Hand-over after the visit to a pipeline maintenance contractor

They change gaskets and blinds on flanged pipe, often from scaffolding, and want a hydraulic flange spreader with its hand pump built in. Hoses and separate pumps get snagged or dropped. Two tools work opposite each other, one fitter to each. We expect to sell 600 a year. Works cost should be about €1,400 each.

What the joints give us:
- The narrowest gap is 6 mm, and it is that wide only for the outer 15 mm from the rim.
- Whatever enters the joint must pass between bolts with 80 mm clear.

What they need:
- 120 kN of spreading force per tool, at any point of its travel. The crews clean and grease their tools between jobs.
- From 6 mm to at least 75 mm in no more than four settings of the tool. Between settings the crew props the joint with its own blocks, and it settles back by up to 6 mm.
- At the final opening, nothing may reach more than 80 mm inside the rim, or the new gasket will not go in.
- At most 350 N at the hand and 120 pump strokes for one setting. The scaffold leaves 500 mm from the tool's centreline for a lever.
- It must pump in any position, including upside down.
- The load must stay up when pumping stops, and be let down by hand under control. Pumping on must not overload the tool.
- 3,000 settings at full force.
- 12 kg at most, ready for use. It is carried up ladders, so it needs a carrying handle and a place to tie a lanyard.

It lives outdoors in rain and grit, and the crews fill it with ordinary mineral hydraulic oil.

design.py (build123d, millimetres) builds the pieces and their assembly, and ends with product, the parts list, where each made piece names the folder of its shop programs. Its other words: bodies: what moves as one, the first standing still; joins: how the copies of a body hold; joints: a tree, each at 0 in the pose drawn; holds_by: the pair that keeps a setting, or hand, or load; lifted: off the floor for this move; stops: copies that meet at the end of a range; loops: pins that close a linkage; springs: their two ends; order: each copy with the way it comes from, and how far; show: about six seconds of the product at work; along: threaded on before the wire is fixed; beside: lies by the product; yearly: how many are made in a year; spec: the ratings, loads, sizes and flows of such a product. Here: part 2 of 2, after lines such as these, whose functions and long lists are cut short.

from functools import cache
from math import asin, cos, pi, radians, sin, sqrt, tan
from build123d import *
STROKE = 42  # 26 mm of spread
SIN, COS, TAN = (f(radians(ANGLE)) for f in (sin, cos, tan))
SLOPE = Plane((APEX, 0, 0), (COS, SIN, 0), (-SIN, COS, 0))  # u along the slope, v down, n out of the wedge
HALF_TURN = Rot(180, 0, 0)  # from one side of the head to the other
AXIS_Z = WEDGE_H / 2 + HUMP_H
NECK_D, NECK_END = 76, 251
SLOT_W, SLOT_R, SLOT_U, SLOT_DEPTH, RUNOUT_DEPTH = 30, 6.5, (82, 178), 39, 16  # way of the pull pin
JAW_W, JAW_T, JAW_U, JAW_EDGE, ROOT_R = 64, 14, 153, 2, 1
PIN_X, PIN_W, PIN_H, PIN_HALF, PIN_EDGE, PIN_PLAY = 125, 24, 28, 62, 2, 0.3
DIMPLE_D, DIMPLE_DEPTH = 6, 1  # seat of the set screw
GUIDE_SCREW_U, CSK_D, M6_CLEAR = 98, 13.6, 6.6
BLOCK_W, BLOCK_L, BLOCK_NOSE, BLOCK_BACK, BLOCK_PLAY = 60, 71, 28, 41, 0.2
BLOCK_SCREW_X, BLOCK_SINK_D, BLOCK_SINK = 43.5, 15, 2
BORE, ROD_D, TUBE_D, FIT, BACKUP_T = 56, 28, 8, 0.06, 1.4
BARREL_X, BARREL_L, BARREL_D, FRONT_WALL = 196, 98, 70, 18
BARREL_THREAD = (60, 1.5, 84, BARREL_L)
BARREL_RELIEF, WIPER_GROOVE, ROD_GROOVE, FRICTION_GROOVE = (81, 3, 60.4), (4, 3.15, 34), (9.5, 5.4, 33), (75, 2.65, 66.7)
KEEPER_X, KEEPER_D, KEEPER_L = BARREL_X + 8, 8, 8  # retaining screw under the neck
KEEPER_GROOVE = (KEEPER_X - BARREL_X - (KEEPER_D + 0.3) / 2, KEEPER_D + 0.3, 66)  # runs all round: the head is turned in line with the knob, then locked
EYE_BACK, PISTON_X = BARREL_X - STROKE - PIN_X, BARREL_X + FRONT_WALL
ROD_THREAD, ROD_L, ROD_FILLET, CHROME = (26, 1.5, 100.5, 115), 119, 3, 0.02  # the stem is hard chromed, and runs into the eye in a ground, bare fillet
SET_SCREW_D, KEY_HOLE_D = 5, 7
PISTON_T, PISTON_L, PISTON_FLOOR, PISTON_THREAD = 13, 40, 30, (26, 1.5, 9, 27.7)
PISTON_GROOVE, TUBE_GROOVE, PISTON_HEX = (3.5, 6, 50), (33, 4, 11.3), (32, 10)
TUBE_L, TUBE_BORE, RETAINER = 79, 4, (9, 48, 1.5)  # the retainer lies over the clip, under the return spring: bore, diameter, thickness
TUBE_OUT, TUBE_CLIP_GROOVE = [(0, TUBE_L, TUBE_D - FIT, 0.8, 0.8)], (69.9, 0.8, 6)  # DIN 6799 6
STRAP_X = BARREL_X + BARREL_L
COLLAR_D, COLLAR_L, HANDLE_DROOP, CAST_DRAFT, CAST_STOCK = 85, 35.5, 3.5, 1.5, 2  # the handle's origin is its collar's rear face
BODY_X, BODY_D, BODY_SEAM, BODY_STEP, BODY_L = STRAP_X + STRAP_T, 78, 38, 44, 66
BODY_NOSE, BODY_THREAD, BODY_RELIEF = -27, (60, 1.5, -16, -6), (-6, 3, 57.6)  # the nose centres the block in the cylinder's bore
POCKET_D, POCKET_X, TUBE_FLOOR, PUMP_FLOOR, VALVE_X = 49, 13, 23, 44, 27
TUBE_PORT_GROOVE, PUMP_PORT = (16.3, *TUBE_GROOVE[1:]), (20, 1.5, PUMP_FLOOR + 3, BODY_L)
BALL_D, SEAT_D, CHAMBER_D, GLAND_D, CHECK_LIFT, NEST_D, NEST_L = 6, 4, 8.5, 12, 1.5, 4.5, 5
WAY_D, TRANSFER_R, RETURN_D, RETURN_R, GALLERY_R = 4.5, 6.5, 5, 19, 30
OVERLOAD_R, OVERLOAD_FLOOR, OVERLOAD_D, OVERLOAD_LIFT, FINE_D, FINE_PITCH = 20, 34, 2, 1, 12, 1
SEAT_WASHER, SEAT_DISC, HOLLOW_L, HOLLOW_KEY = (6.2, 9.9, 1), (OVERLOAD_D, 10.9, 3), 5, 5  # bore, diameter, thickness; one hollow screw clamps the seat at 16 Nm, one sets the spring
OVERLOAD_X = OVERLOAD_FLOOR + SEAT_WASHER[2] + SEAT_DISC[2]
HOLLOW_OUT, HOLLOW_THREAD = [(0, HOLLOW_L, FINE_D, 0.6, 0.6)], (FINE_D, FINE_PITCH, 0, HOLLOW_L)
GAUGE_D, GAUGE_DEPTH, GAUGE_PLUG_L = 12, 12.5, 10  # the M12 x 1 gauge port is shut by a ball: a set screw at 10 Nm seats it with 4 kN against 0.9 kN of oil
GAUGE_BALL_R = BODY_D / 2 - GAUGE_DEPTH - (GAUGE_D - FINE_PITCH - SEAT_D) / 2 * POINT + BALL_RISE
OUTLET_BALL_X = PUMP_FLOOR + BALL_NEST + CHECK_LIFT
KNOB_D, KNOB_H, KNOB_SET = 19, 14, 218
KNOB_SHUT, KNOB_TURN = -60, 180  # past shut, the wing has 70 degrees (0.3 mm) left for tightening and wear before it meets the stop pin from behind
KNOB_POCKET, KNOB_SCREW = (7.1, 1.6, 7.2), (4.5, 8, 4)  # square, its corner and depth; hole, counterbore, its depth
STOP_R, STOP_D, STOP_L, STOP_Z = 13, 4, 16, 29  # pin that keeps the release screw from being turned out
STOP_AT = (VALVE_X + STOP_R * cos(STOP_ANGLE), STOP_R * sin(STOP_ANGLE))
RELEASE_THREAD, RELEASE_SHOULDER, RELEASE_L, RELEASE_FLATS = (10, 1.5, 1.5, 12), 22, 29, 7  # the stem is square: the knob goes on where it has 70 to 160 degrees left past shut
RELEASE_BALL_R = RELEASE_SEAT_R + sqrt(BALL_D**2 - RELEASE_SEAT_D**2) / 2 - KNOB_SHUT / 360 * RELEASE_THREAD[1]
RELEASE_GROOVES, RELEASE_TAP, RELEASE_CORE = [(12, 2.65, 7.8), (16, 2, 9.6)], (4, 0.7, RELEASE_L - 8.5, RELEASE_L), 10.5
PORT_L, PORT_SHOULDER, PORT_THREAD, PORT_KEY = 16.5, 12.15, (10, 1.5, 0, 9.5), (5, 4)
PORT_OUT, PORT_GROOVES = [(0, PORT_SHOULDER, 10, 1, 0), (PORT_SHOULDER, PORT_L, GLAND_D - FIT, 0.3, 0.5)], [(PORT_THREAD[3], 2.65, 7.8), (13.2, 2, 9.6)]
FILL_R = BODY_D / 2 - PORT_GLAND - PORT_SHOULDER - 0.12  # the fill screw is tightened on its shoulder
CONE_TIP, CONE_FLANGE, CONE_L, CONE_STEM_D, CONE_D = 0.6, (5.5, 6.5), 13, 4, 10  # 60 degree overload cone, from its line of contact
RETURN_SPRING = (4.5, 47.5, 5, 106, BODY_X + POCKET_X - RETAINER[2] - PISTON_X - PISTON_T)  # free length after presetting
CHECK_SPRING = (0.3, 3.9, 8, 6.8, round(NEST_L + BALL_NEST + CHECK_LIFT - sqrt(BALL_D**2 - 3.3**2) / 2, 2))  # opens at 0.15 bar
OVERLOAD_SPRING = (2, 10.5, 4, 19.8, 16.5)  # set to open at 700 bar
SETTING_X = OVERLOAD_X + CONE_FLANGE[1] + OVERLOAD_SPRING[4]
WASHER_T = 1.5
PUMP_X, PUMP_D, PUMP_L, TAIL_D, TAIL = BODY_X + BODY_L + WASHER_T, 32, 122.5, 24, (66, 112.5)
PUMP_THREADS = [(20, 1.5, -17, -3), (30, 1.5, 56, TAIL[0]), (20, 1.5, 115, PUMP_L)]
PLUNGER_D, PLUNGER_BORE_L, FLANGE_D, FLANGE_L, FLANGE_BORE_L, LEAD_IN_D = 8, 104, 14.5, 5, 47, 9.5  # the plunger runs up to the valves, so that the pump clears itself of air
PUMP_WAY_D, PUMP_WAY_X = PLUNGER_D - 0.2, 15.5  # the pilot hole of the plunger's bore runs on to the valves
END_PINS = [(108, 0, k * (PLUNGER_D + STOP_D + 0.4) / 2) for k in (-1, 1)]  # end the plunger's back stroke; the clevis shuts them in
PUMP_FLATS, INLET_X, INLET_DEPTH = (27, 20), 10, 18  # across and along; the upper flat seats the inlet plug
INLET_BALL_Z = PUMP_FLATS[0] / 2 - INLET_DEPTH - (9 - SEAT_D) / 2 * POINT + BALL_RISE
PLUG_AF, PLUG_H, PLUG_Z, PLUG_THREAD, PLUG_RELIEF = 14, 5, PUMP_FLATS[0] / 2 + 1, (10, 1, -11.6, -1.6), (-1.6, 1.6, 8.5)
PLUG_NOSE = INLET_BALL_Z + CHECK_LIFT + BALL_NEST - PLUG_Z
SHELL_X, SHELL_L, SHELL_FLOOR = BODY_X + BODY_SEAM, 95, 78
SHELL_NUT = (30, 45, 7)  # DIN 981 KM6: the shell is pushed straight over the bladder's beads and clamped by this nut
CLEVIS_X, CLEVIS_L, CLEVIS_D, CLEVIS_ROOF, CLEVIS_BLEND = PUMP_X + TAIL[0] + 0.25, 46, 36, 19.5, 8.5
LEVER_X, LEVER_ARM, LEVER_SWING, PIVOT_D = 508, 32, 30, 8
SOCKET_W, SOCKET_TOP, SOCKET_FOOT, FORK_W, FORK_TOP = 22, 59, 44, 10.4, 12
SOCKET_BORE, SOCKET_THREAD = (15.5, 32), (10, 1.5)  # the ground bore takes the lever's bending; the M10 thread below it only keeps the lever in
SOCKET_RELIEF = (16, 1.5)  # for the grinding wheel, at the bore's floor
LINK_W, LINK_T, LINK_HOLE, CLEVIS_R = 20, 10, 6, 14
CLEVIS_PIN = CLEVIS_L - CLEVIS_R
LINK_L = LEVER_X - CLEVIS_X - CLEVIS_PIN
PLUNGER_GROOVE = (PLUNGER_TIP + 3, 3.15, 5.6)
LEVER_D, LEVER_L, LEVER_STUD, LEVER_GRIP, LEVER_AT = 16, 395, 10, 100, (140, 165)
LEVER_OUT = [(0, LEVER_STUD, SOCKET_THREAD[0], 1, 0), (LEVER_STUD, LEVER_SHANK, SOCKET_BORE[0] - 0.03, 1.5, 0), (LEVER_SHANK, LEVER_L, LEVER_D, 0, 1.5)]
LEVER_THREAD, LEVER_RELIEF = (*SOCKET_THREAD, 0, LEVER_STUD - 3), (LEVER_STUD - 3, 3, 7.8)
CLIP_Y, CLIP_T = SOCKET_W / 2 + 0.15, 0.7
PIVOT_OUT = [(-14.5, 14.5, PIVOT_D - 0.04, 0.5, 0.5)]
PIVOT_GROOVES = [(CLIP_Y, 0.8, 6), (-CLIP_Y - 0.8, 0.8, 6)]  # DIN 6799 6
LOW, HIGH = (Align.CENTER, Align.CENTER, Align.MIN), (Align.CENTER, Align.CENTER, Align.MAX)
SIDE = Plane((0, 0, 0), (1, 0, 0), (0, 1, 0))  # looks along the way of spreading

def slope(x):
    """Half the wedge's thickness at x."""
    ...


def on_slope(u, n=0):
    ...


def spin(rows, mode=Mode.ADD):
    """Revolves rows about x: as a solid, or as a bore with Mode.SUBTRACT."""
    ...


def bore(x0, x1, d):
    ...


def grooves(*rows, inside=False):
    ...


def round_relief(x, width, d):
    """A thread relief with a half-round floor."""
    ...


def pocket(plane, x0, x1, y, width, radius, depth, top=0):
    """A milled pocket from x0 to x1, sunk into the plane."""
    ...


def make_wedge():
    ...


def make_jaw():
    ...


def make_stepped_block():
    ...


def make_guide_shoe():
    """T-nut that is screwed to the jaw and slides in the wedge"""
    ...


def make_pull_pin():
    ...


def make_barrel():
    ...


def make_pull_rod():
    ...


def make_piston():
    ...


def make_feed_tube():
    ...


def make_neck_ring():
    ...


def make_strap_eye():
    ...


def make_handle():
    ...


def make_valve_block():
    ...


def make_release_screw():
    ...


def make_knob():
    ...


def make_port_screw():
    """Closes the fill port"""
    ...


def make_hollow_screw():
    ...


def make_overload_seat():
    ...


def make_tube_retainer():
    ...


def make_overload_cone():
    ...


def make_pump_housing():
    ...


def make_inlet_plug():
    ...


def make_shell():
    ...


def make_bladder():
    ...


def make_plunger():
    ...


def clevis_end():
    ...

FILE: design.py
def make_clevis():
    with BuildPart() as clevis:
        extrude(Plane.YZ * clevis_end(), CLEVIS_L)
        with BuildSketch(Plane.XZ) as lug:
            with Locations((CLEVIS_PIN, -LEVER_ARM)):
                Circle(CLEVIS_R)
                Rectangle(2 * CLEVIS_R, LEVER_ARM, align=(Align.CENTER, Align.MIN))
            Rectangle(CLEVIS_L, 2 * CLEVIS_ROOF, align=(Align.MIN, Align.CENTER))
            fillet(lug.vertices().sort_by_distance((CLEVIS_PIN - CLEVIS_R, -CLEVIS_ROOF, 0))[0], SLOT_R)
        extrude(amount=CLEVIS_D, both=True, mode=Mode.INTERSECT)
        bore(0, CLEVIS_L, TAIL_D)
        with Locations((0, 0, -CLEVIS_ROOF)):
            Box(2 * CLEVIS_L, FORK_W, AXIS_Z, align=HIGH, mode=Mode.SUBTRACT)
        with Locations(Plane.XZ), Locations((CLEVIS_PIN, -LEVER_ARM)):
            Hole(PIVOT_D / 2)
    return clevis.part

def make_lever_socket():
    with BuildPart() as socket:
        with BuildSketch(Plane.XY.offset(-SOCKET_FOOT)):
            RectangleRounded(SOCKET_W, SOCKET_W, 1)
        extrude(amount=SOCKET_FOOT + SOCKET_TOP)
        pocket(Plane((SOCKET_W, 0, 0), (0, 0, 1), (1, 0, 0)), -2 * SOCKET_FOOT, FORK_TOP + FORK_W / 2, 0, FORK_W, FORK_W / 2, 2 * SOCKET_W)
        with Locations(Plane.XZ), Locations((0, 0), (0, -LEVER_ARM)):
            Hole(PIVOT_D / 2)
        with Locations((0, 0, SOCKET_TOP)):
            CounterBoreHole(SOCKET_THREAD[0] / 2, SOCKET_BORE[0] / 2, SOCKET_BORE[1], SOCKET_TOP - FORK_TOP)
        with Locations((0, 0, SOCKET_TOP - SOCKET_BORE[1])):
            Cylinder(SOCKET_RELIEF[0] / 2, SOCKET_RELIEF[1], align=LOW, mode=Mode.SUBTRACT)
    return socket.part


def make_lever():
    with BuildPart() as lever:
        spin(LEVER_OUT)
        round_relief(*LEVER_RELIEF)
    return lever.part


def make_link():
    with BuildPart() as link:
        with BuildSketch():
            SlotCenterToCenter(LINK_L, LINK_W)
            Circle(LINK_HOLE / 2, mode=Mode.SUBTRACT)
            with GridLocations(LINK_L, 0, 2, 1):
                Circle(PIVOT_D / 2, mode=Mode.SUBTRACT)
        extrude(amount=LINK_T)
    return link.part


def make_pivot_pin():
    with BuildPart() as pin:
        spin(PIVOT_OUT)
        grooves(*PIVOT_GROOVES)
    return pin.part


def make_ring(inside, outside, height):
    """Washers, back-up rings, and coil springs as fitted."""
    with BuildPart() as ring:
        Cylinder(outside / 2, height, align=LOW)
        Hole(inside / 2)
    return ring.part


def make_spring(wire, outer, coils, free, fitted):
    return make_ring(outer - 2 * wire, outer, fitted)


def make_o_ring(inside, cord):
    with BuildPart() as ring:
        Torus((inside + cord) / 2, cord / 2)
    return ring.part


def make_ball():
    with BuildPart() as ball:
        Sphere(BALL_D / 2)
    return ball.part

def make_screw(d, length, key, head=None, head_d=0, head_h=0):
    """Socket screws: "cap" or "countersunk" head, or none."""
    with BuildPart() as screw:
        Cylinder(d / 2, length, align=HIGH)
        chamfer(screw.edges().sort_by(Axis.Z)[0], d / 10)
        if head == "countersunk":
            Cone(d / 2, head_d / 2, (head_d - d) / 2, align=HIGH)
        elif head:
            Cylinder(head_d / 2, head_h, align=LOW)
            fillet(screw.edges().sort_by(Axis.Z)[-1], head_h / 10)
        with BuildSketch(Plane.XY.offset(head_h)):
            RegularPolygon(key / 2, 6, major_radius=False)
        extrude(amount=-0.6 * key, mode=Mode.SUBTRACT)
    return screw.part


def make_nut():
    with BuildPart() as nut:
        Cylinder(17.4, 10, align=LOW)
        chamfer(nut.edges().filter_by(GeomType.CIRCLE), 2)
        with BuildSketch():
            RegularPolygon(15, 6, major_radius=False)
            Circle(10, mode=Mode.SUBTRACT)
        extrude(amount=10, mode=Mode.INTERSECT)
    return nut.part


def make_shell_nut():
    with BuildPart() as nut:
        add(make_ring(*SHELL_NUT))
        with PolarLocations(SHELL_NUT[1] / 2, 4):
            Box(4, 5, SHELL_NUT[2], align=LOW, mode=Mode.SUBTRACT)
    return nut.part


def make_wiper():
    """Snaps into its groove; the lip scrapes the rod"""
    x, width, d = WIPER_GROOVE
    r, lip = ROD_D / 2, x - 1.7
    with BuildPart() as wiper:
        with BuildSketch():
            Polygon((lip, r - 0.3), (x + 0.5, r + 0.5), (x + width, r + 0.5), (x + width, d / 2), (x, d / 2), (x, r + 1.6), (lip, r + 0.4), align=None)
        revolve(axis=Axis.X)
    return wiper.part


def make_clip():
    with BuildPart() as clip:
        with BuildSketch():
            Circle(6)
            Circle(3, mode=Mode.SUBTRACT)
            Rectangle(6, 5.3, align=(Align.MIN, Align.CENTER), mode=Mode.SUBTRACT)
        extrude(amount=CLIP_T)
    return clip.part


def make_dowel():
    with BuildPart() as dowel:
        Cylinder(STOP_D / 2, STOP_L, align=LOW)
        chamfer(dowel.edges().filter_by(GeomType.CIRCLE), 0.3)
    return dowel.part


def at(x, y=0, z=0):
    return Pos(x, y, AXIS_Z + z)


Z_TO_X, X_TO_Z = Rot(0, 90, 0), Rot(0, -90, 0)
SIDES = [at(0) * HALF_TURN, at(0)]  # near, far
VALVES = at(BODY_X + VALVE_X)
RELEASE = VALVES * Rot(0, 0, KNOB_SET) * Pos(0, 0, RELEASE_BALL_R + BALL_D / 2) * X_TO_Z
KNOB = VALVES * Rot(0, 0, KNOB_SET) * Pos(0, 0, RELEASE_BALL_R + BALL_D / 2 + RELEASE_SHOULDER)
OVERLOAD = at(BODY_X, 0, -OVERLOAD_R)
FILLER = VALVES * Rot(-90, 0, 0) * Pos(0, 0, FILL_R) * X_TO_Z
GAUGE = VALVES * HALF_TURN * Pos(0, 0, GAUGE_BALL_R)
PIVOTS = [at(LEVER_X), at(LEVER_X, 0, -LEVER_ARM), at(LEVER_X - LINK_L, 0, -LEVER_ARM)]
TUBE_X = BODY_X + TUBE_FLOOR - 0.7 - TUBE_L
OUTLET_NEST, INLET_NEST = BODY_X + PUMP_FLOOR - NEST_L, PLUG_Z + PLUG_NOSE + NEST_L


def seal(place, groove, offset):
    """Place of a ring in a groove of the piece at that place."""
    return place * Pos(groove[0] + offset, 0, 0) * Z_TO_X


if __name__ == "__main__":
    jaw, block, shoe, ball, hollow_screw, pivot, clip = make_jaw(), make_stepped_block(), make_guide_shoe(), make_ball(), make_hollow_screw(), make_pivot_pin(), make_clip()
    guide_screw, block_screw = (make_screw(6, length, 4, "countersunk", 13.4) for length in (20, 25))
    check_spring, gland_seal, dowel = make_spring(*CHECK_SPRING), make_o_ring(9.5, 1.5), make_dowel()
    small_seal, small_backup = make_o_ring(7.5, 2), make_ring(TUBE_D, TUBE_GROOVE[2], BACKUP_T)
    assembly = Compound(children=[
        at(0) * make_wedge(),  # Wedge-1
        *[side * jaw for side in SIDES],  # Jaw
        *[side * block for side in SIDES],  # Stepped block
        *[side * SIDE.location * Pos(BLOCK_SCREW_X, 0, BLOCK_BACK - BLOCK_SINK - 0.1) * block_screw for side in SIDES],  # Block screw
        *[side * SLOPE.location * Pos(GUIDE_SCREW_U, 0, 0) * shoe for side in SIDES],  # Guide shoe
        *[side * SLOPE.location * Pos(GUIDE_SCREW_U, 0, JAW_T - 0.1) * guide_screw for side in SIDES],  # Guide screw
        at(PIN_X) * make_pull_pin(),  # Pull pin-1
        at(PIN_X, 0, DIMPLE_DEPTH - PIN_H / 2 - 8) * HALF_TURN * make_screw(SET_SCREW_D, 8, 2.5),  # Set screw-1
        at(KEEPER_X, 0, -KEEPER_GROOVE[2] / 2 - KEEPER_L) * HALF_TURN * make_screw(KEEPER_D, KEEPER_L, 4),  # Retaining screw-1
        at(BARREL_X) * make_barrel(),  # Barrel-1
        at(BARREL_X) * make_wiper(),  # Wiper-1
        seal(at(BARREL_X), ROD_GROOVE, 0) * make_ring(ROD_D, ROD_GROOVE[2], BACKUP_T),  # Rod back-up ring-1
        seal(at(BARREL_X), ROD_GROOVE, 3.3) * make_o_ring(ROD_D, 3),  # Rod seal-1
        at(PIN_X) * make_pull_rod(),  # Pull rod-1
        at(PISTON_X) * make_piston(),  # Piston-1
        seal(at(PISTON_X), PISTON_GROOVE, 1.75) * make_o_ring(49.5, 3.5),  # Piston seal-1
        seal(at(PISTON_X), PISTON_GROOVE, PISTON_GROOVE[1] - BACKUP_T) * make_ring(PISTON_GROOVE[2], BORE, BACKUP_T),  # Piston back-up ring-1
        seal(at(PISTON_X), TUBE_GROOVE, 1.4) * small_seal,  # Small seal-1
        seal(at(PISTON_X), TUBE_GROOVE, TUBE_GROOVE[1] - BACKUP_T) * small_backup,  # Small back-up ring-1
        seal(at(BODY_X), TUBE_PORT_GROOVE, TUBE_GROOVE[1] - 1.4) * small_seal,  # Small seal-2
        seal(at(BODY_X), TUBE_PORT_GROOVE, 0) * small_backup,  # Small back-up ring-2
        at(PISTON_X + PISTON_T) * Z_TO_X * make_spring(*RETURN_SPRING),  # Return spring-1
        at(TUBE_X) * make_feed_tube(),  # Feed tube-1
        at(BODY_X + POCKET_X - RETAINER[2]) * Z_TO_X * make_tube_retainer(),  # Tube retainer-1
        at(NECK_END) * make_neck_ring(),  # Neck ring-1
        seal(at(BARREL_X), FRICTION_GROOVE, 1.3) * make_o_ring(66, 2),  # Friction ring-1
        at(STRAP_X - 0.2) * Rot(HANDLE_DROOP, 0, 0) * make_handle(),  # Handle-1
        at(STRAP_X) * Plane.YZ.location * make_strap_eye(),  # Strap eye-1
        at(BODY_X) * make_valve_block(),  # Valve block-1
        VALVES * Pos(0, 0, RELEASE_BALL_R) * ball,  # Ball-1
        at(BODY_X + OUTLET_BALL_X) * ball,  # Ball-2
        at(PUMP_X + INLET_X, 0, INLET_BALL_Z) * ball,  # Ball-3
        at(OUTLET_NEST) * Z_TO_X * check_spring,  # Check spring-1
        at(PUMP_X + INLET_X, 0, INLET_NEST) * HALF_TURN * check_spring,  # Check spring-2
        RELEASE * make_release_screw(),  # Release screw-1
        KNOB * make_knob(),  # Knob-1
        KNOB * Pos(0, 0, KNOB_H - KNOB_SCREW[2]) * make_screw(4, 10, 3, "cap", 7, 4),  # Knob screw-1
        at(BODY_X + STOP_AT[0], STOP_AT[1], STOP_Z) * dowel,  # Stop pin-1
        at(PUMP_X) * Pos(END_PINS[0]) * SIDE.offset(-STOP_L / 2).location * dowel,  # Stop pin-2
        at(PUMP_X) * Pos(END_PINS[1]) * SIDE.offset(-STOP_L / 2).location * dowel,  # Stop pin-3
        OVERLOAD * Pos(OVERLOAD_FLOOR) * Z_TO_X * make_ring(*SEAT_WASHER),  # Seat washer-1
        OVERLOAD * Pos(OVERLOAD_X - SEAT_DISC[2]) * make_overload_seat(),  # Overload seat-1
        *[OVERLOAD * Pos(x) * hollow_screw for x in (OVERLOAD_X, SETTING_X)],  # Hollow screw
        OVERLOAD * Pos(OVERLOAD_X) * make_overload_cone(),  # Overload cone-1
        OVERLOAD * Pos(OVERLOAD_X + CONE_FLANGE[1]) * Z_TO_X * make_spring(*OVERLOAD_SPRING),  # Overload spring-1
        GAUGE * ball,  # Ball-4
        GAUGE * Pos(0, 0, BALL_D / 2 + GAUGE_PLUG_L) * make_screw(GAUGE_D, GAUGE_PLUG_L, 6),  # Gauge plug-1
        FILLER * make_port_screw(),  # Port screw-1
        *[seal(place, groove, 1) * gland_seal for place, groove in ((FILLER, PORT_GROOVES[1]), (RELEASE, RELEASE_GROOVES[1]))],  # Gland seal
        at(BODY_X + BODY_L) * Z_TO_X * make_ring(20.2, 26, WASHER_T),  # Pump washer-1
        at(PUMP_X) * make_pump_housing(),  # Pump housing-1
        at(PUMP_X + INLET_X, 0, PLUG_Z - 1) * make_ring(10.2, 14, 1),  # Plug washer-1
        at(PUMP_X + INLET_X, 0, PLUG_Z) * X_TO_Z * make_inlet_plug(),  # Inlet plug-1
        at(BODY_X + BODY_STEP) * make_bladder(),  # Bladder-1
        at(SHELL_X) * make_shell(),  # Shell-1
        at(SHELL_X + SHELL_L - SHELL_NUT[2]) * Z_TO_X * make_shell_nut(),  # Shell nut-1
        at(CLEVIS_X) * make_clevis(),  # Clevis-1
        at(PUMP_X + TAIL[1]) * Z_TO_X * make_nut(),  # Nut-1
        at(LEVER_X) * make_plunger(),  # Plunger-1
        seal(at(LEVER_X), PLUNGER_GROOVE, 1.2) * make_o_ring(5.5, 1.5),  # Plunger seal-1
        seal(at(LEVER_X), PLUNGER_GROOVE, PLUNGER_GROOVE[1] - 1) * make_ring(PLUNGER_GROOVE[2], PLUNGER_D, 1),  # Plunger back-up ring-1
        at(LEVER_X) * make_lever_socket(),  # Lever socket-1
        at(LEVER_X - LINK_L / 2, LINK_T / 2, -LEVER_ARM) * Rot(90, 0, 0) * make_link(),  # Link-1
        *[place * Rot(0, 0, 90) * pivot for place in PIVOTS],  # Pivot pin
        *[place * Rot(turn, 0, 0) * Pos(0, 0, CLIP_Y + 0.05) * clip for place in PIVOTS for turn in (90, -90)],  # Clip
        seal(at(TUBE_X), TUBE_CLIP_GROOVE, 0.05) * clip,  # Clip-7
        Pos(*LEVER_AT, LEVER_D / 2) * make_lever(),  # Lever-1
    ])


def made(name, material, finish, threads=()):
    listed = [{"male": male, "d": d, "pitch": pitch, "from": [x0, 0, 0], "to": [x1, 0, 0]} for male, (d, pitch, x0, x1) in threads]
    return {name: {"folder": name.lower().replace(" ", "_"), "material": material, "finish": finish, **({"threads": listed} if listed else {})}}


def rubber(what):
    return {"bought": what, "material": "rubber NBR", "finish": "black rubber"}


def backup(size):
    return {"bought": f"back-up ring {size}, polyurethane 95 Shore A", "material": "TPU", "finish": "black rubber"}


def copper(size):
    return {"bought": f"DIN 7603 copper sealing washer {size}", "material": "copper", "finish": "copper"}


def put(copies, way=None, travel=0):
    return {"put": [copies] if isinstance(copies, str) else copies, **({"from": way, "travel": travel} if way else {})}


def group(name, *steps):
    return {"group": name, "steps": list(steps)}


def point(x, y=0, z=0):
    return [x, y, AXIS_Z + z]


ALLOY, C45, BLACK, PAINT = "alloy steel 42CrMo4", "steel C45", "blackened steel", "black paint"
X, Y, Z, MINUS_X, MINUS_Y, MINUS_Z = [1, 0, 0], [0, 1, 0], [0, 0, 1], [-1, 0, 0], [0, -1, 0], [0, 0, -1]
BAR, SPREAD_NEWTONS, HAND_NEWTONS, HAND_LEVER = 700, 137000, 400, 400  # ratings; the lever is measured from the link's pin to the hand
PULL_NEWTONS = BAR / 10 * pi * (BORE**2 - ROD_D**2 - TUBE_D**2) / 4

product = {
    "name": "Hydraulic flange spreader",
    "yearly": 600,
    "pieces": {
        **made("Wedge", ALLOY, BLACK), **made("Jaw", ALLOY, BLACK), **made("Stepped block", ALLOY, BLACK), **made("Guide shoe", C45, BLACK),
        **made("Pull pin", ALLOY, BLACK), **made("Barrel", ALLOY, BLACK, [(False, BARREL_THREAD)]),
        **made("Pull rod", ALLOY, BLACK, [(True, ROD_THREAD)]), **made("Piston", ALLOY, "steel", [(False, PISTON_THREAD)]),
        **made("Feed tube", ALLOY, "steel"), **made("Tube retainer", "steel DC01", BLACK), **made("Neck ring", "stainless steel 304", "stainless steel"),
        **made("Strap eye", "stainless steel 420", "stainless steel"), **made("Handle", "aluminium A356", PAINT),
        **made("Valve block", C45, PAINT, [(True, BODY_THREAD), (False, PUMP_PORT)]),
        **made("Release screw", C45, BLACK, [(True, RELEASE_THREAD)]), **made("Knob", "aluminium 6061-T6", "black anodised"),
        **made("Port screw", C45, BLACK, [(True, PORT_THREAD)]), **made("Overload cone", "tool steel O1", "steel"),
        **made("Overload seat", ALLOY, "steel"), **made("Hollow screw", C45, "steel", [(True, HOLLOW_THREAD)]),
        **made("Pump housing", ALLOY, BLACK, [(True, thread) for thread in PUMP_THREADS]), **made("Inlet plug", C45, "steel", [(True, PLUG_THREAD)]),
        **made("Shell", "aluminium 6061-T6", PAINT), **made("Bladder", "rubber NBR", "black rubber"),
        **made("Plunger", ALLOY, "steel"), **made("Clevis", C45, BLACK), **made("Lever socket", ALLOY, BLACK), **made("Link", C45, BLACK),
        **made("Pivot pin", ALLOY, BLACK), **made("Return spring", "spring steel", "steel"), **made("Check spring", "spring steel", "steel"),
        **made("Overload spring", "spring steel", "steel"), **made("Lever", ALLOY, BLACK, [(True, LEVER_THREAD)]),
        "Block screw": {"bought": "ISO10642 M6x25", "finish": BLACK}, "Guide screw": {"bought": "ISO10642 M6x20", "finish": BLACK},
        "Set screw": {"bought": "ISO4026 M5x8"}, "Retaining screw": {"bought": "ISO4026 M8x8", "finish": BLACK},
        "Knob screw": {"bought": "ISO4762 M4x10", "finish": BLACK}, "Stop pin": {"bought": "ISO 8734 hardened dowel pin 4 x 16", "material": "bearing steel 100Cr6", "finish": "steel"},
        "Nut": {"bought": "ISO4035 M20x1.5", "finish": BLACK},  # sold in fine pitch as ISO 8675
        "Shell nut": {"bought": "DIN 981 locknut KM6", "material": C45, "finish": BLACK, "threads": [{"male": False, "d": SHELL_NUT[0], "pitch": 1.5, "from": [0, 0, 0], "to": [0, 0, SHELL_NUT[2]]}]},
        "Gauge plug": {"bought": "DIN 913 flat-point set screw M12x1 x 10, 45H", "material": ALLOY, "finish": BLACK,
                       "threads": [{"male": True, "d": GAUGE_D, "pitch": FINE_PITCH, "from": [0, 0, 0], "to": [0, 0, -GAUGE_PLUG_L]}]},
        "Wiper": {"bought": "polyurethane rod wiper 28x34x3.15/5", "material": "TPU", "finish": "black rubber"},
        "Clip": {"bought": "DIN6799 6", "finish": BLACK}, "Ball": {"bought": "BALL 6"},
        "Rod seal": rubber("ORING 28x3"), "Piston seal": rubber("ORING 49.5x3.5"), "Small seal": rubber("ORING 7.5x2"),
        "Gland seal": rubber("ORING 9.5x1.5"), "Friction ring": rubber("ORING 66x2"), "Plunger seal": rubber("ORING 5.5x1.5"),
        "Rod back-up ring": backup("28x33x1.4"), "Piston back-up ring": backup("50x56x1.4"),
        "Small back-up ring": backup("8x11.3x1.4"), "Plunger back-up ring": backup("5.6x8x1"),
        "Seat washer": copper("6x10x1"), "Pump washer": copper("20x26x1.5"), "Plug washer": copper("10x14x1"),
    },
    "bodies": {
        "frame": ["Wedge-1"],
        "ram": ["Pull rod-1", "Piston-1", "Piston seal-1", "Piston back-up ring-1", "Small seal-1", "Small back-up ring-1", "Pull pin-1", "Set screw-1"],
        **{side: [f"{name}-{k}" for name in ("Jaw", "Stepped block", "Block screw", "Guide shoe", "Guide screw")] for k, side in ((1, "near jaw"), (2, "far jaw"))},
        "handle": ["Handle-1"],
        "knob": ["Release screw-1", "Knob-1", "Knob screw-1", "Gland seal-2", "Ball-1"],  # the ball is loose: the oil keeps it against the screw's tip
        "outlet ball": ["Ball-2"], "inlet ball": ["Ball-3"], "cone": ["Overload cone-1"],
        "clevis": ["Clevis-1", "Pivot pin-3", "Clip-5", "Clip-6"], "link": ["Link-1"], "plunger": ["Plunger-1", "Plunger seal-1", "Plunger back-up ring-1"],
        "socket": ["Lever socket-1", "Pivot pin-1", "Pivot pin-2", "Clip-1", "Clip-2", "Clip-3", "Clip-4"],  # pivot pins and clips are free to turn in both their pieces
    },

    "joins": [
        ["Stop pin-1", "Valve block-1", "press"],
        *[[*pair, "glue"] for pair in (  # screwed, and locked with anaerobic thread locker
            ("Piston-1", "Pull rod-1"), ("Set screw-1", "Pull rod-1"), ("Valve block-1", "Barrel-1"), ("Retaining screw-1", "Wedge-1"), ("Hollow screw-2", "Valve block-1"),
            ("Gauge plug-1", "Valve block-1"), ("Knob screw-1", "Release screw-1"), ("Nut-1", "Pump housing-1"), ("Guide screw-1", "Guide shoe-1"), ("Guide screw-2", "Guide shoe-2"))],
    ],
    "beside": ["Lever-1"],
    "joints": [
        {"name": "ram", "type": "slide", "on": "frame", "moves": "ram", "at": point(PISTON_X), "axis": X, "range": [0, STROKE], "holds_by": "load"},
        {"name": "near jaw", "type": "slide", "on": "ram", "moves": "near jaw", "at": point(PIN_X, -slope(PIN_X)), "axis": MINUS_Y},
        {"name": "far jaw", "type": "slide", "on": "ram", "moves": "far jaw", "at": point(PIN_X, slope(PIN_X)), "axis": Y},
        {"name": "handle", "type": "hinge", "on": "frame", "moves": "handle", "at": point(STRAP_X), "axis": X, "lifted": True, "holds_by": ["Friction ring-1", "Handle-1"]},
        {"name": "release", "type": "screw", "on": "frame", "moves": "knob", "at": point(BODY_X + VALVE_X), "axis": Z, "pitch": RELEASE_THREAD[1], "range": [KNOB_SHUT, KNOB_TURN]},
        {"name": "outlet", "type": "slide", "on": "frame", "moves": "outlet ball", "at": point(BODY_X + OUTLET_BALL_X), "axis": MINUS_X, "range": [0, CHECK_LIFT], "holds_by": "load"},
        {"name": "inlet", "type": "slide", "on": "frame", "moves": "inlet ball", "at": point(PUMP_X + INLET_X, 0, INLET_BALL_Z), "axis": Z, "range": [0, CHECK_LIFT], "holds_by": "load"},
        {"name": "overload", "type": "slide", "on": "frame", "moves": "cone", "at": point(BODY_X + OVERLOAD_X, 0, -OVERLOAD_R), "axis": X, "range": [0, OVERLOAD_LIFT], "holds_by": "load"},
        {"name": "swivel", "type": "hinge", "on": "frame", "moves": "clevis", "at": point(CLEVIS_X), "axis": X, "lifted": True, "holds_by": "hand"},
        {"name": "plunger", "type": "slide", "on": "clevis", "moves": "plunger", "at": point(PUMP_X + PUMP_L), "axis": X},
        {"name": "lever", "type": "hinge", "on": "plunger", "moves": "socket", "at": point(LEVER_X), "axis": Y, "range": [0, LEVER_SWING], "holds_by": "hand"},
        {"name": "link", "type": "hinge", "on": "socket", "moves": "link", "at": point(LEVER_X, 0, -LEVER_ARM), "axis": Y},
    ],
    "loops": [
        {"between": ["clevis", "link"], "at": point(LEVER_X - LINK_L, 0, -LEVER_ARM), "axis": Y},
        *[{"between": ["frame", side], "type": "slot", "at": point(on_slope(GUIDE_SCREW_U)[0], k * on_slope(GUIDE_SCREW_U)[1]), "axis": Z, "along": [COS, k * SIN, 0]}
          for side, k in (("near jaw", -1), ("far jaw", 1))],
    ],
    "stops": [{"joint": joint, "at": end, "between": [a, b]} for joint, end, a, b in (
        ("ram", 0, "Piston-1", "Barrel-1"), ("ram", STROKE, "Pull rod-1", "Barrel-1"),
        ("lever", 0, "Plunger-1", "Pump housing-1"), ("lever", LEVER_SWING, "Plunger-1", "Stop pin-2"),
        ("release", KNOB_SHUT, "Ball-1", "Valve block-1"), ("release", KNOB_TURN, "Knob-1", "Stop pin-1"),
        ("outlet", 0, "Ball-2", "Pump housing-1"), ("outlet", CHECK_LIFT, "Ball-2", "Valve block-1"),
        ("inlet", 0, "Ball-3", "Pump housing-1"), ("inlet", CHECK_LIFT, "Ball-3", "Inlet plug-1"),
        ("overload", 0, "Overload cone-1", "Overload seat-1"))],
    "springs": [
        {"copy": "Return spring-1", "from": ["ram", point(PISTON_X + PISTON_T)], "to": ["frame", point(BODY_X + POCKET_X - RETAINER[2])]},
        {"copy": "Check spring-1", "from": ["frame", point(OUTLET_NEST)], "to": ["outlet ball", point(OUTLET_NEST + CHECK_SPRING[4])]},
        {"copy": "Check spring-2", "from": ["frame", point(PUMP_X + INLET_X, 0, INLET_NEST)], "to": ["inlet ball", point(PUMP_X + INLET_X, 0, INLET_NEST - CHECK_SPRING[4])]},
        {"copy": "Overload spring-1", "from": ["cone", point(BODY_X + OVERLOAD_X + CONE_FLANGE[1], 0, -OVERLOAD_R)], "to": ["frame", point(BODY_X + SETTING_X, 0, -OVERLOAD_R)]},
    ],
    "order": [  # seals are stretched or folded into their grooves; the overload valve is set on a test stand before the bladder goes on; filling and bleeding come last
        put("Valve block-1"), put("Stop pin-1", Z, 15),
        put("Ball-1", Z, 35), group("release", put("Release screw-1"), put("Gland seal-2", Z, 20)), put("@release", Z, 30), put("Knob-1", Z, 15), put("Knob screw-1", Z, 20),
        *[put(copy, X, 40) for copy in ("Seat washer-1", "Overload seat-1", "Hollow screw-1", "Overload cone-1", "Overload spring-1", "Hollow screw-2")],
        put("Ball-4", MINUS_Z, 20), put("Gauge plug-1", MINUS_Z, 20),
        # the block stands nose up from here until the cylinder shuts in the retainer, the strap eye and the spring
        put("Small back-up ring-2", MINUS_X, 50), put("Small seal-2", MINUS_X, 50), group("tube", put("Feed tube-1"), put("Clip-7", Z, 12)), put("@tube", MINUS_X, 55),
        put("Tube retainer-1", MINUS_X, 75), put("Strap eye-1", MINUS_X, 65), put("Return spring-1", MINUS_X, 75),
        group("cylinder", put("Barrel-1"), put("Rod back-up ring-1", MINUS_X, 15), put("Rod seal-1", MINUS_X, 15), put("Wiper-1", MINUS_X, 10), put("Friction ring-1", X, 30),
              put("Pull rod-1", MINUS_X, 60),
              group("piston", put("Piston-1"), put("Piston back-up ring-1", X, 40), put("Piston seal-1", MINUS_X, 15), put("Small back-up ring-1", X, 10), put("Small seal-1", X, 12)),
              put("@piston", X, 90)),
        put("@cylinder", MINUS_X, 80),  # a press holds the return spring down until the thread catches
        put("Check spring-1", X, 35), put("Ball-2", X, 30),
        group("pump", put("Pump housing-1"), put("Pump washer-1", MINUS_X, 30)), put("@pump", X, 30),
        put("Ball-3", Z, 30), put("Check spring-2", Z, 25), put("Plug washer-1", Z, 10), put("Inlet plug-1", Z, 25), put("Bladder-1", X, 155), put("Shell-1", X, 160), put("Shell nut-1", X, 70),
        group("plunger", put("Plunger-1"), put("Plunger back-up ring-1", MINUS_X, 10), put("Plunger seal-1", MINUS_X, 10)), put("@plunger", X, 108),
        put(["Stop pin-2", "Stop pin-3"], MINUS_Y, 25), put("Clevis-1", X, 90), put("Nut-1", X, 45),
        put("Link-1", MINUS_Z, 35), put("Lever socket-1", X, 35), put(["Pivot pin-1", "Pivot pin-2", "Pivot pin-3"], MINUS_Y, 40),
        put([f"Clip-{k}" for k in range(1, 7)], MINUS_X, 12),
        put("Handle-1", MINUS_X, 205), put("Neck ring-1", MINUS_X, 170), put("Wedge-1", MINUS_X, 165), put("Retaining screw-1", MINUS_Z, 25),
        put("Guide shoe-2", [COS, SIN, 0], 120), put("Guide shoe-1", [COS, -SIN, 0], 105),
        {"put": ["Jaw-1"], "path": [[0, -10, 0], [-170, 0, 0]]}, put("Pull pin-1", Y, 135), put("Set screw-1", MINUS_Z, 40), put("Jaw-2", Y, 70),
        *[step for k, side in ((1, -1), (2, 1)) for step in (
            put(f"Guide screw-{k}", [-SIN, side * COS, 0], 22), put(f"Stepped block-{k}", MINUS_X, 75), put(f"Block screw-{k}", [0, side, 0], 30))],
        group("filler", put("Port screw-1"), put("Gland seal-1", Y, 10)), put("@filler", Y, 25), put("Lever-1", Z, 30),
    ],
    "spec": {
        "work": [{"drive": "ram", "by": "fluid", "out": "far jaw", "travel": STROKE * TAN, "newtons": SPREAD_NEWTONS, "rated": PULL_NEWTONS},
                 {"drive": "lever", "by": "arm", "out": "plunger", "travel": 15, "newtons": BAR / 10 * pi * PLUNGER_D**2 / 4, "rated": HAND_NEWTONS * HAND_LEVER}],
        # the barrel has pressure only in front of the piston, and the valve block only in its passages
        "loads": [*({"in": copy, "bar": BAR} for copy in ("Barrel-1", "Valve block-1", "Pump housing-1", "Feed tube-1")),
                  {"joint": "ram", "newtons": PULL_NEWTONS}, {"joint": "far jaw", "newtons": SPREAD_NEWTONS},
                  {"joint": "lever", "newton_metres": HAND_NEWTONS * HAND_LEVER / 1000}],
        "mates": [["Valve block-1", "M12x1"]],
        "flows": [
            {"of": "oil", "bar": BAR, "in": point(PUMP_X + INLET_X, 0, -PUMP_FLATS[0] / 2 + 2), "out": point(PUMP_X + PUMP_WAY_X + 2), "open": {"inlet": CHECK_LIFT}, "shut": {"inlet": 0}, "bore": 2},
            {"of": "oil", "bar": BAR, "in": point(PUMP_X + PUMP_WAY_X + 2), "out": point(PISTON_X + 2, 0, -16), "open": {"outlet": CHECK_LIFT}, "shut": {"outlet": 0}, "bore": 2},
            {"of": "oil", "bar": BAR, "in": point(PISTON_X + 2, 0, -16), "out": point(BODY_X + BODY_L - 2, 0, RETURN_R), "open": {"release": KNOB_TURN}, "shut": {"release": KNOB_SHUT}, "bore": 0.5},
            {"of": "oil", "bar": BAR, "in": point(BODY_X + VALVE_X), "out": point(BODY_X + BODY_L - 2, 0, -OVERLOAD_R), "open": {"overload": OVERLOAD_LIFT}, "shut": {"overload": 0}, "bore": 0.4}],
    },
    "show": [
        {"move": {"release": KNOB_SHUT}, "seconds": 0.4},
        *[{"move": move, "seconds": 0.5} for k in range(1, 5) for move in ({"lever": LEVER_SWING, "outlet": 0, "inlet": CHECK_LIFT}, {"lever": 0, "inlet": 0, "outlet": CHECK_LIFT, "ram": STROKE * k / 4})],
        {"move": {"outlet": 0, "release": KNOB_TURN}, "seconds": 0.6}, {"move": {"ram": 0}, "seconds": 1.2}, {"move": {"release": 0}, "seconds": 0.6},
    ],
}
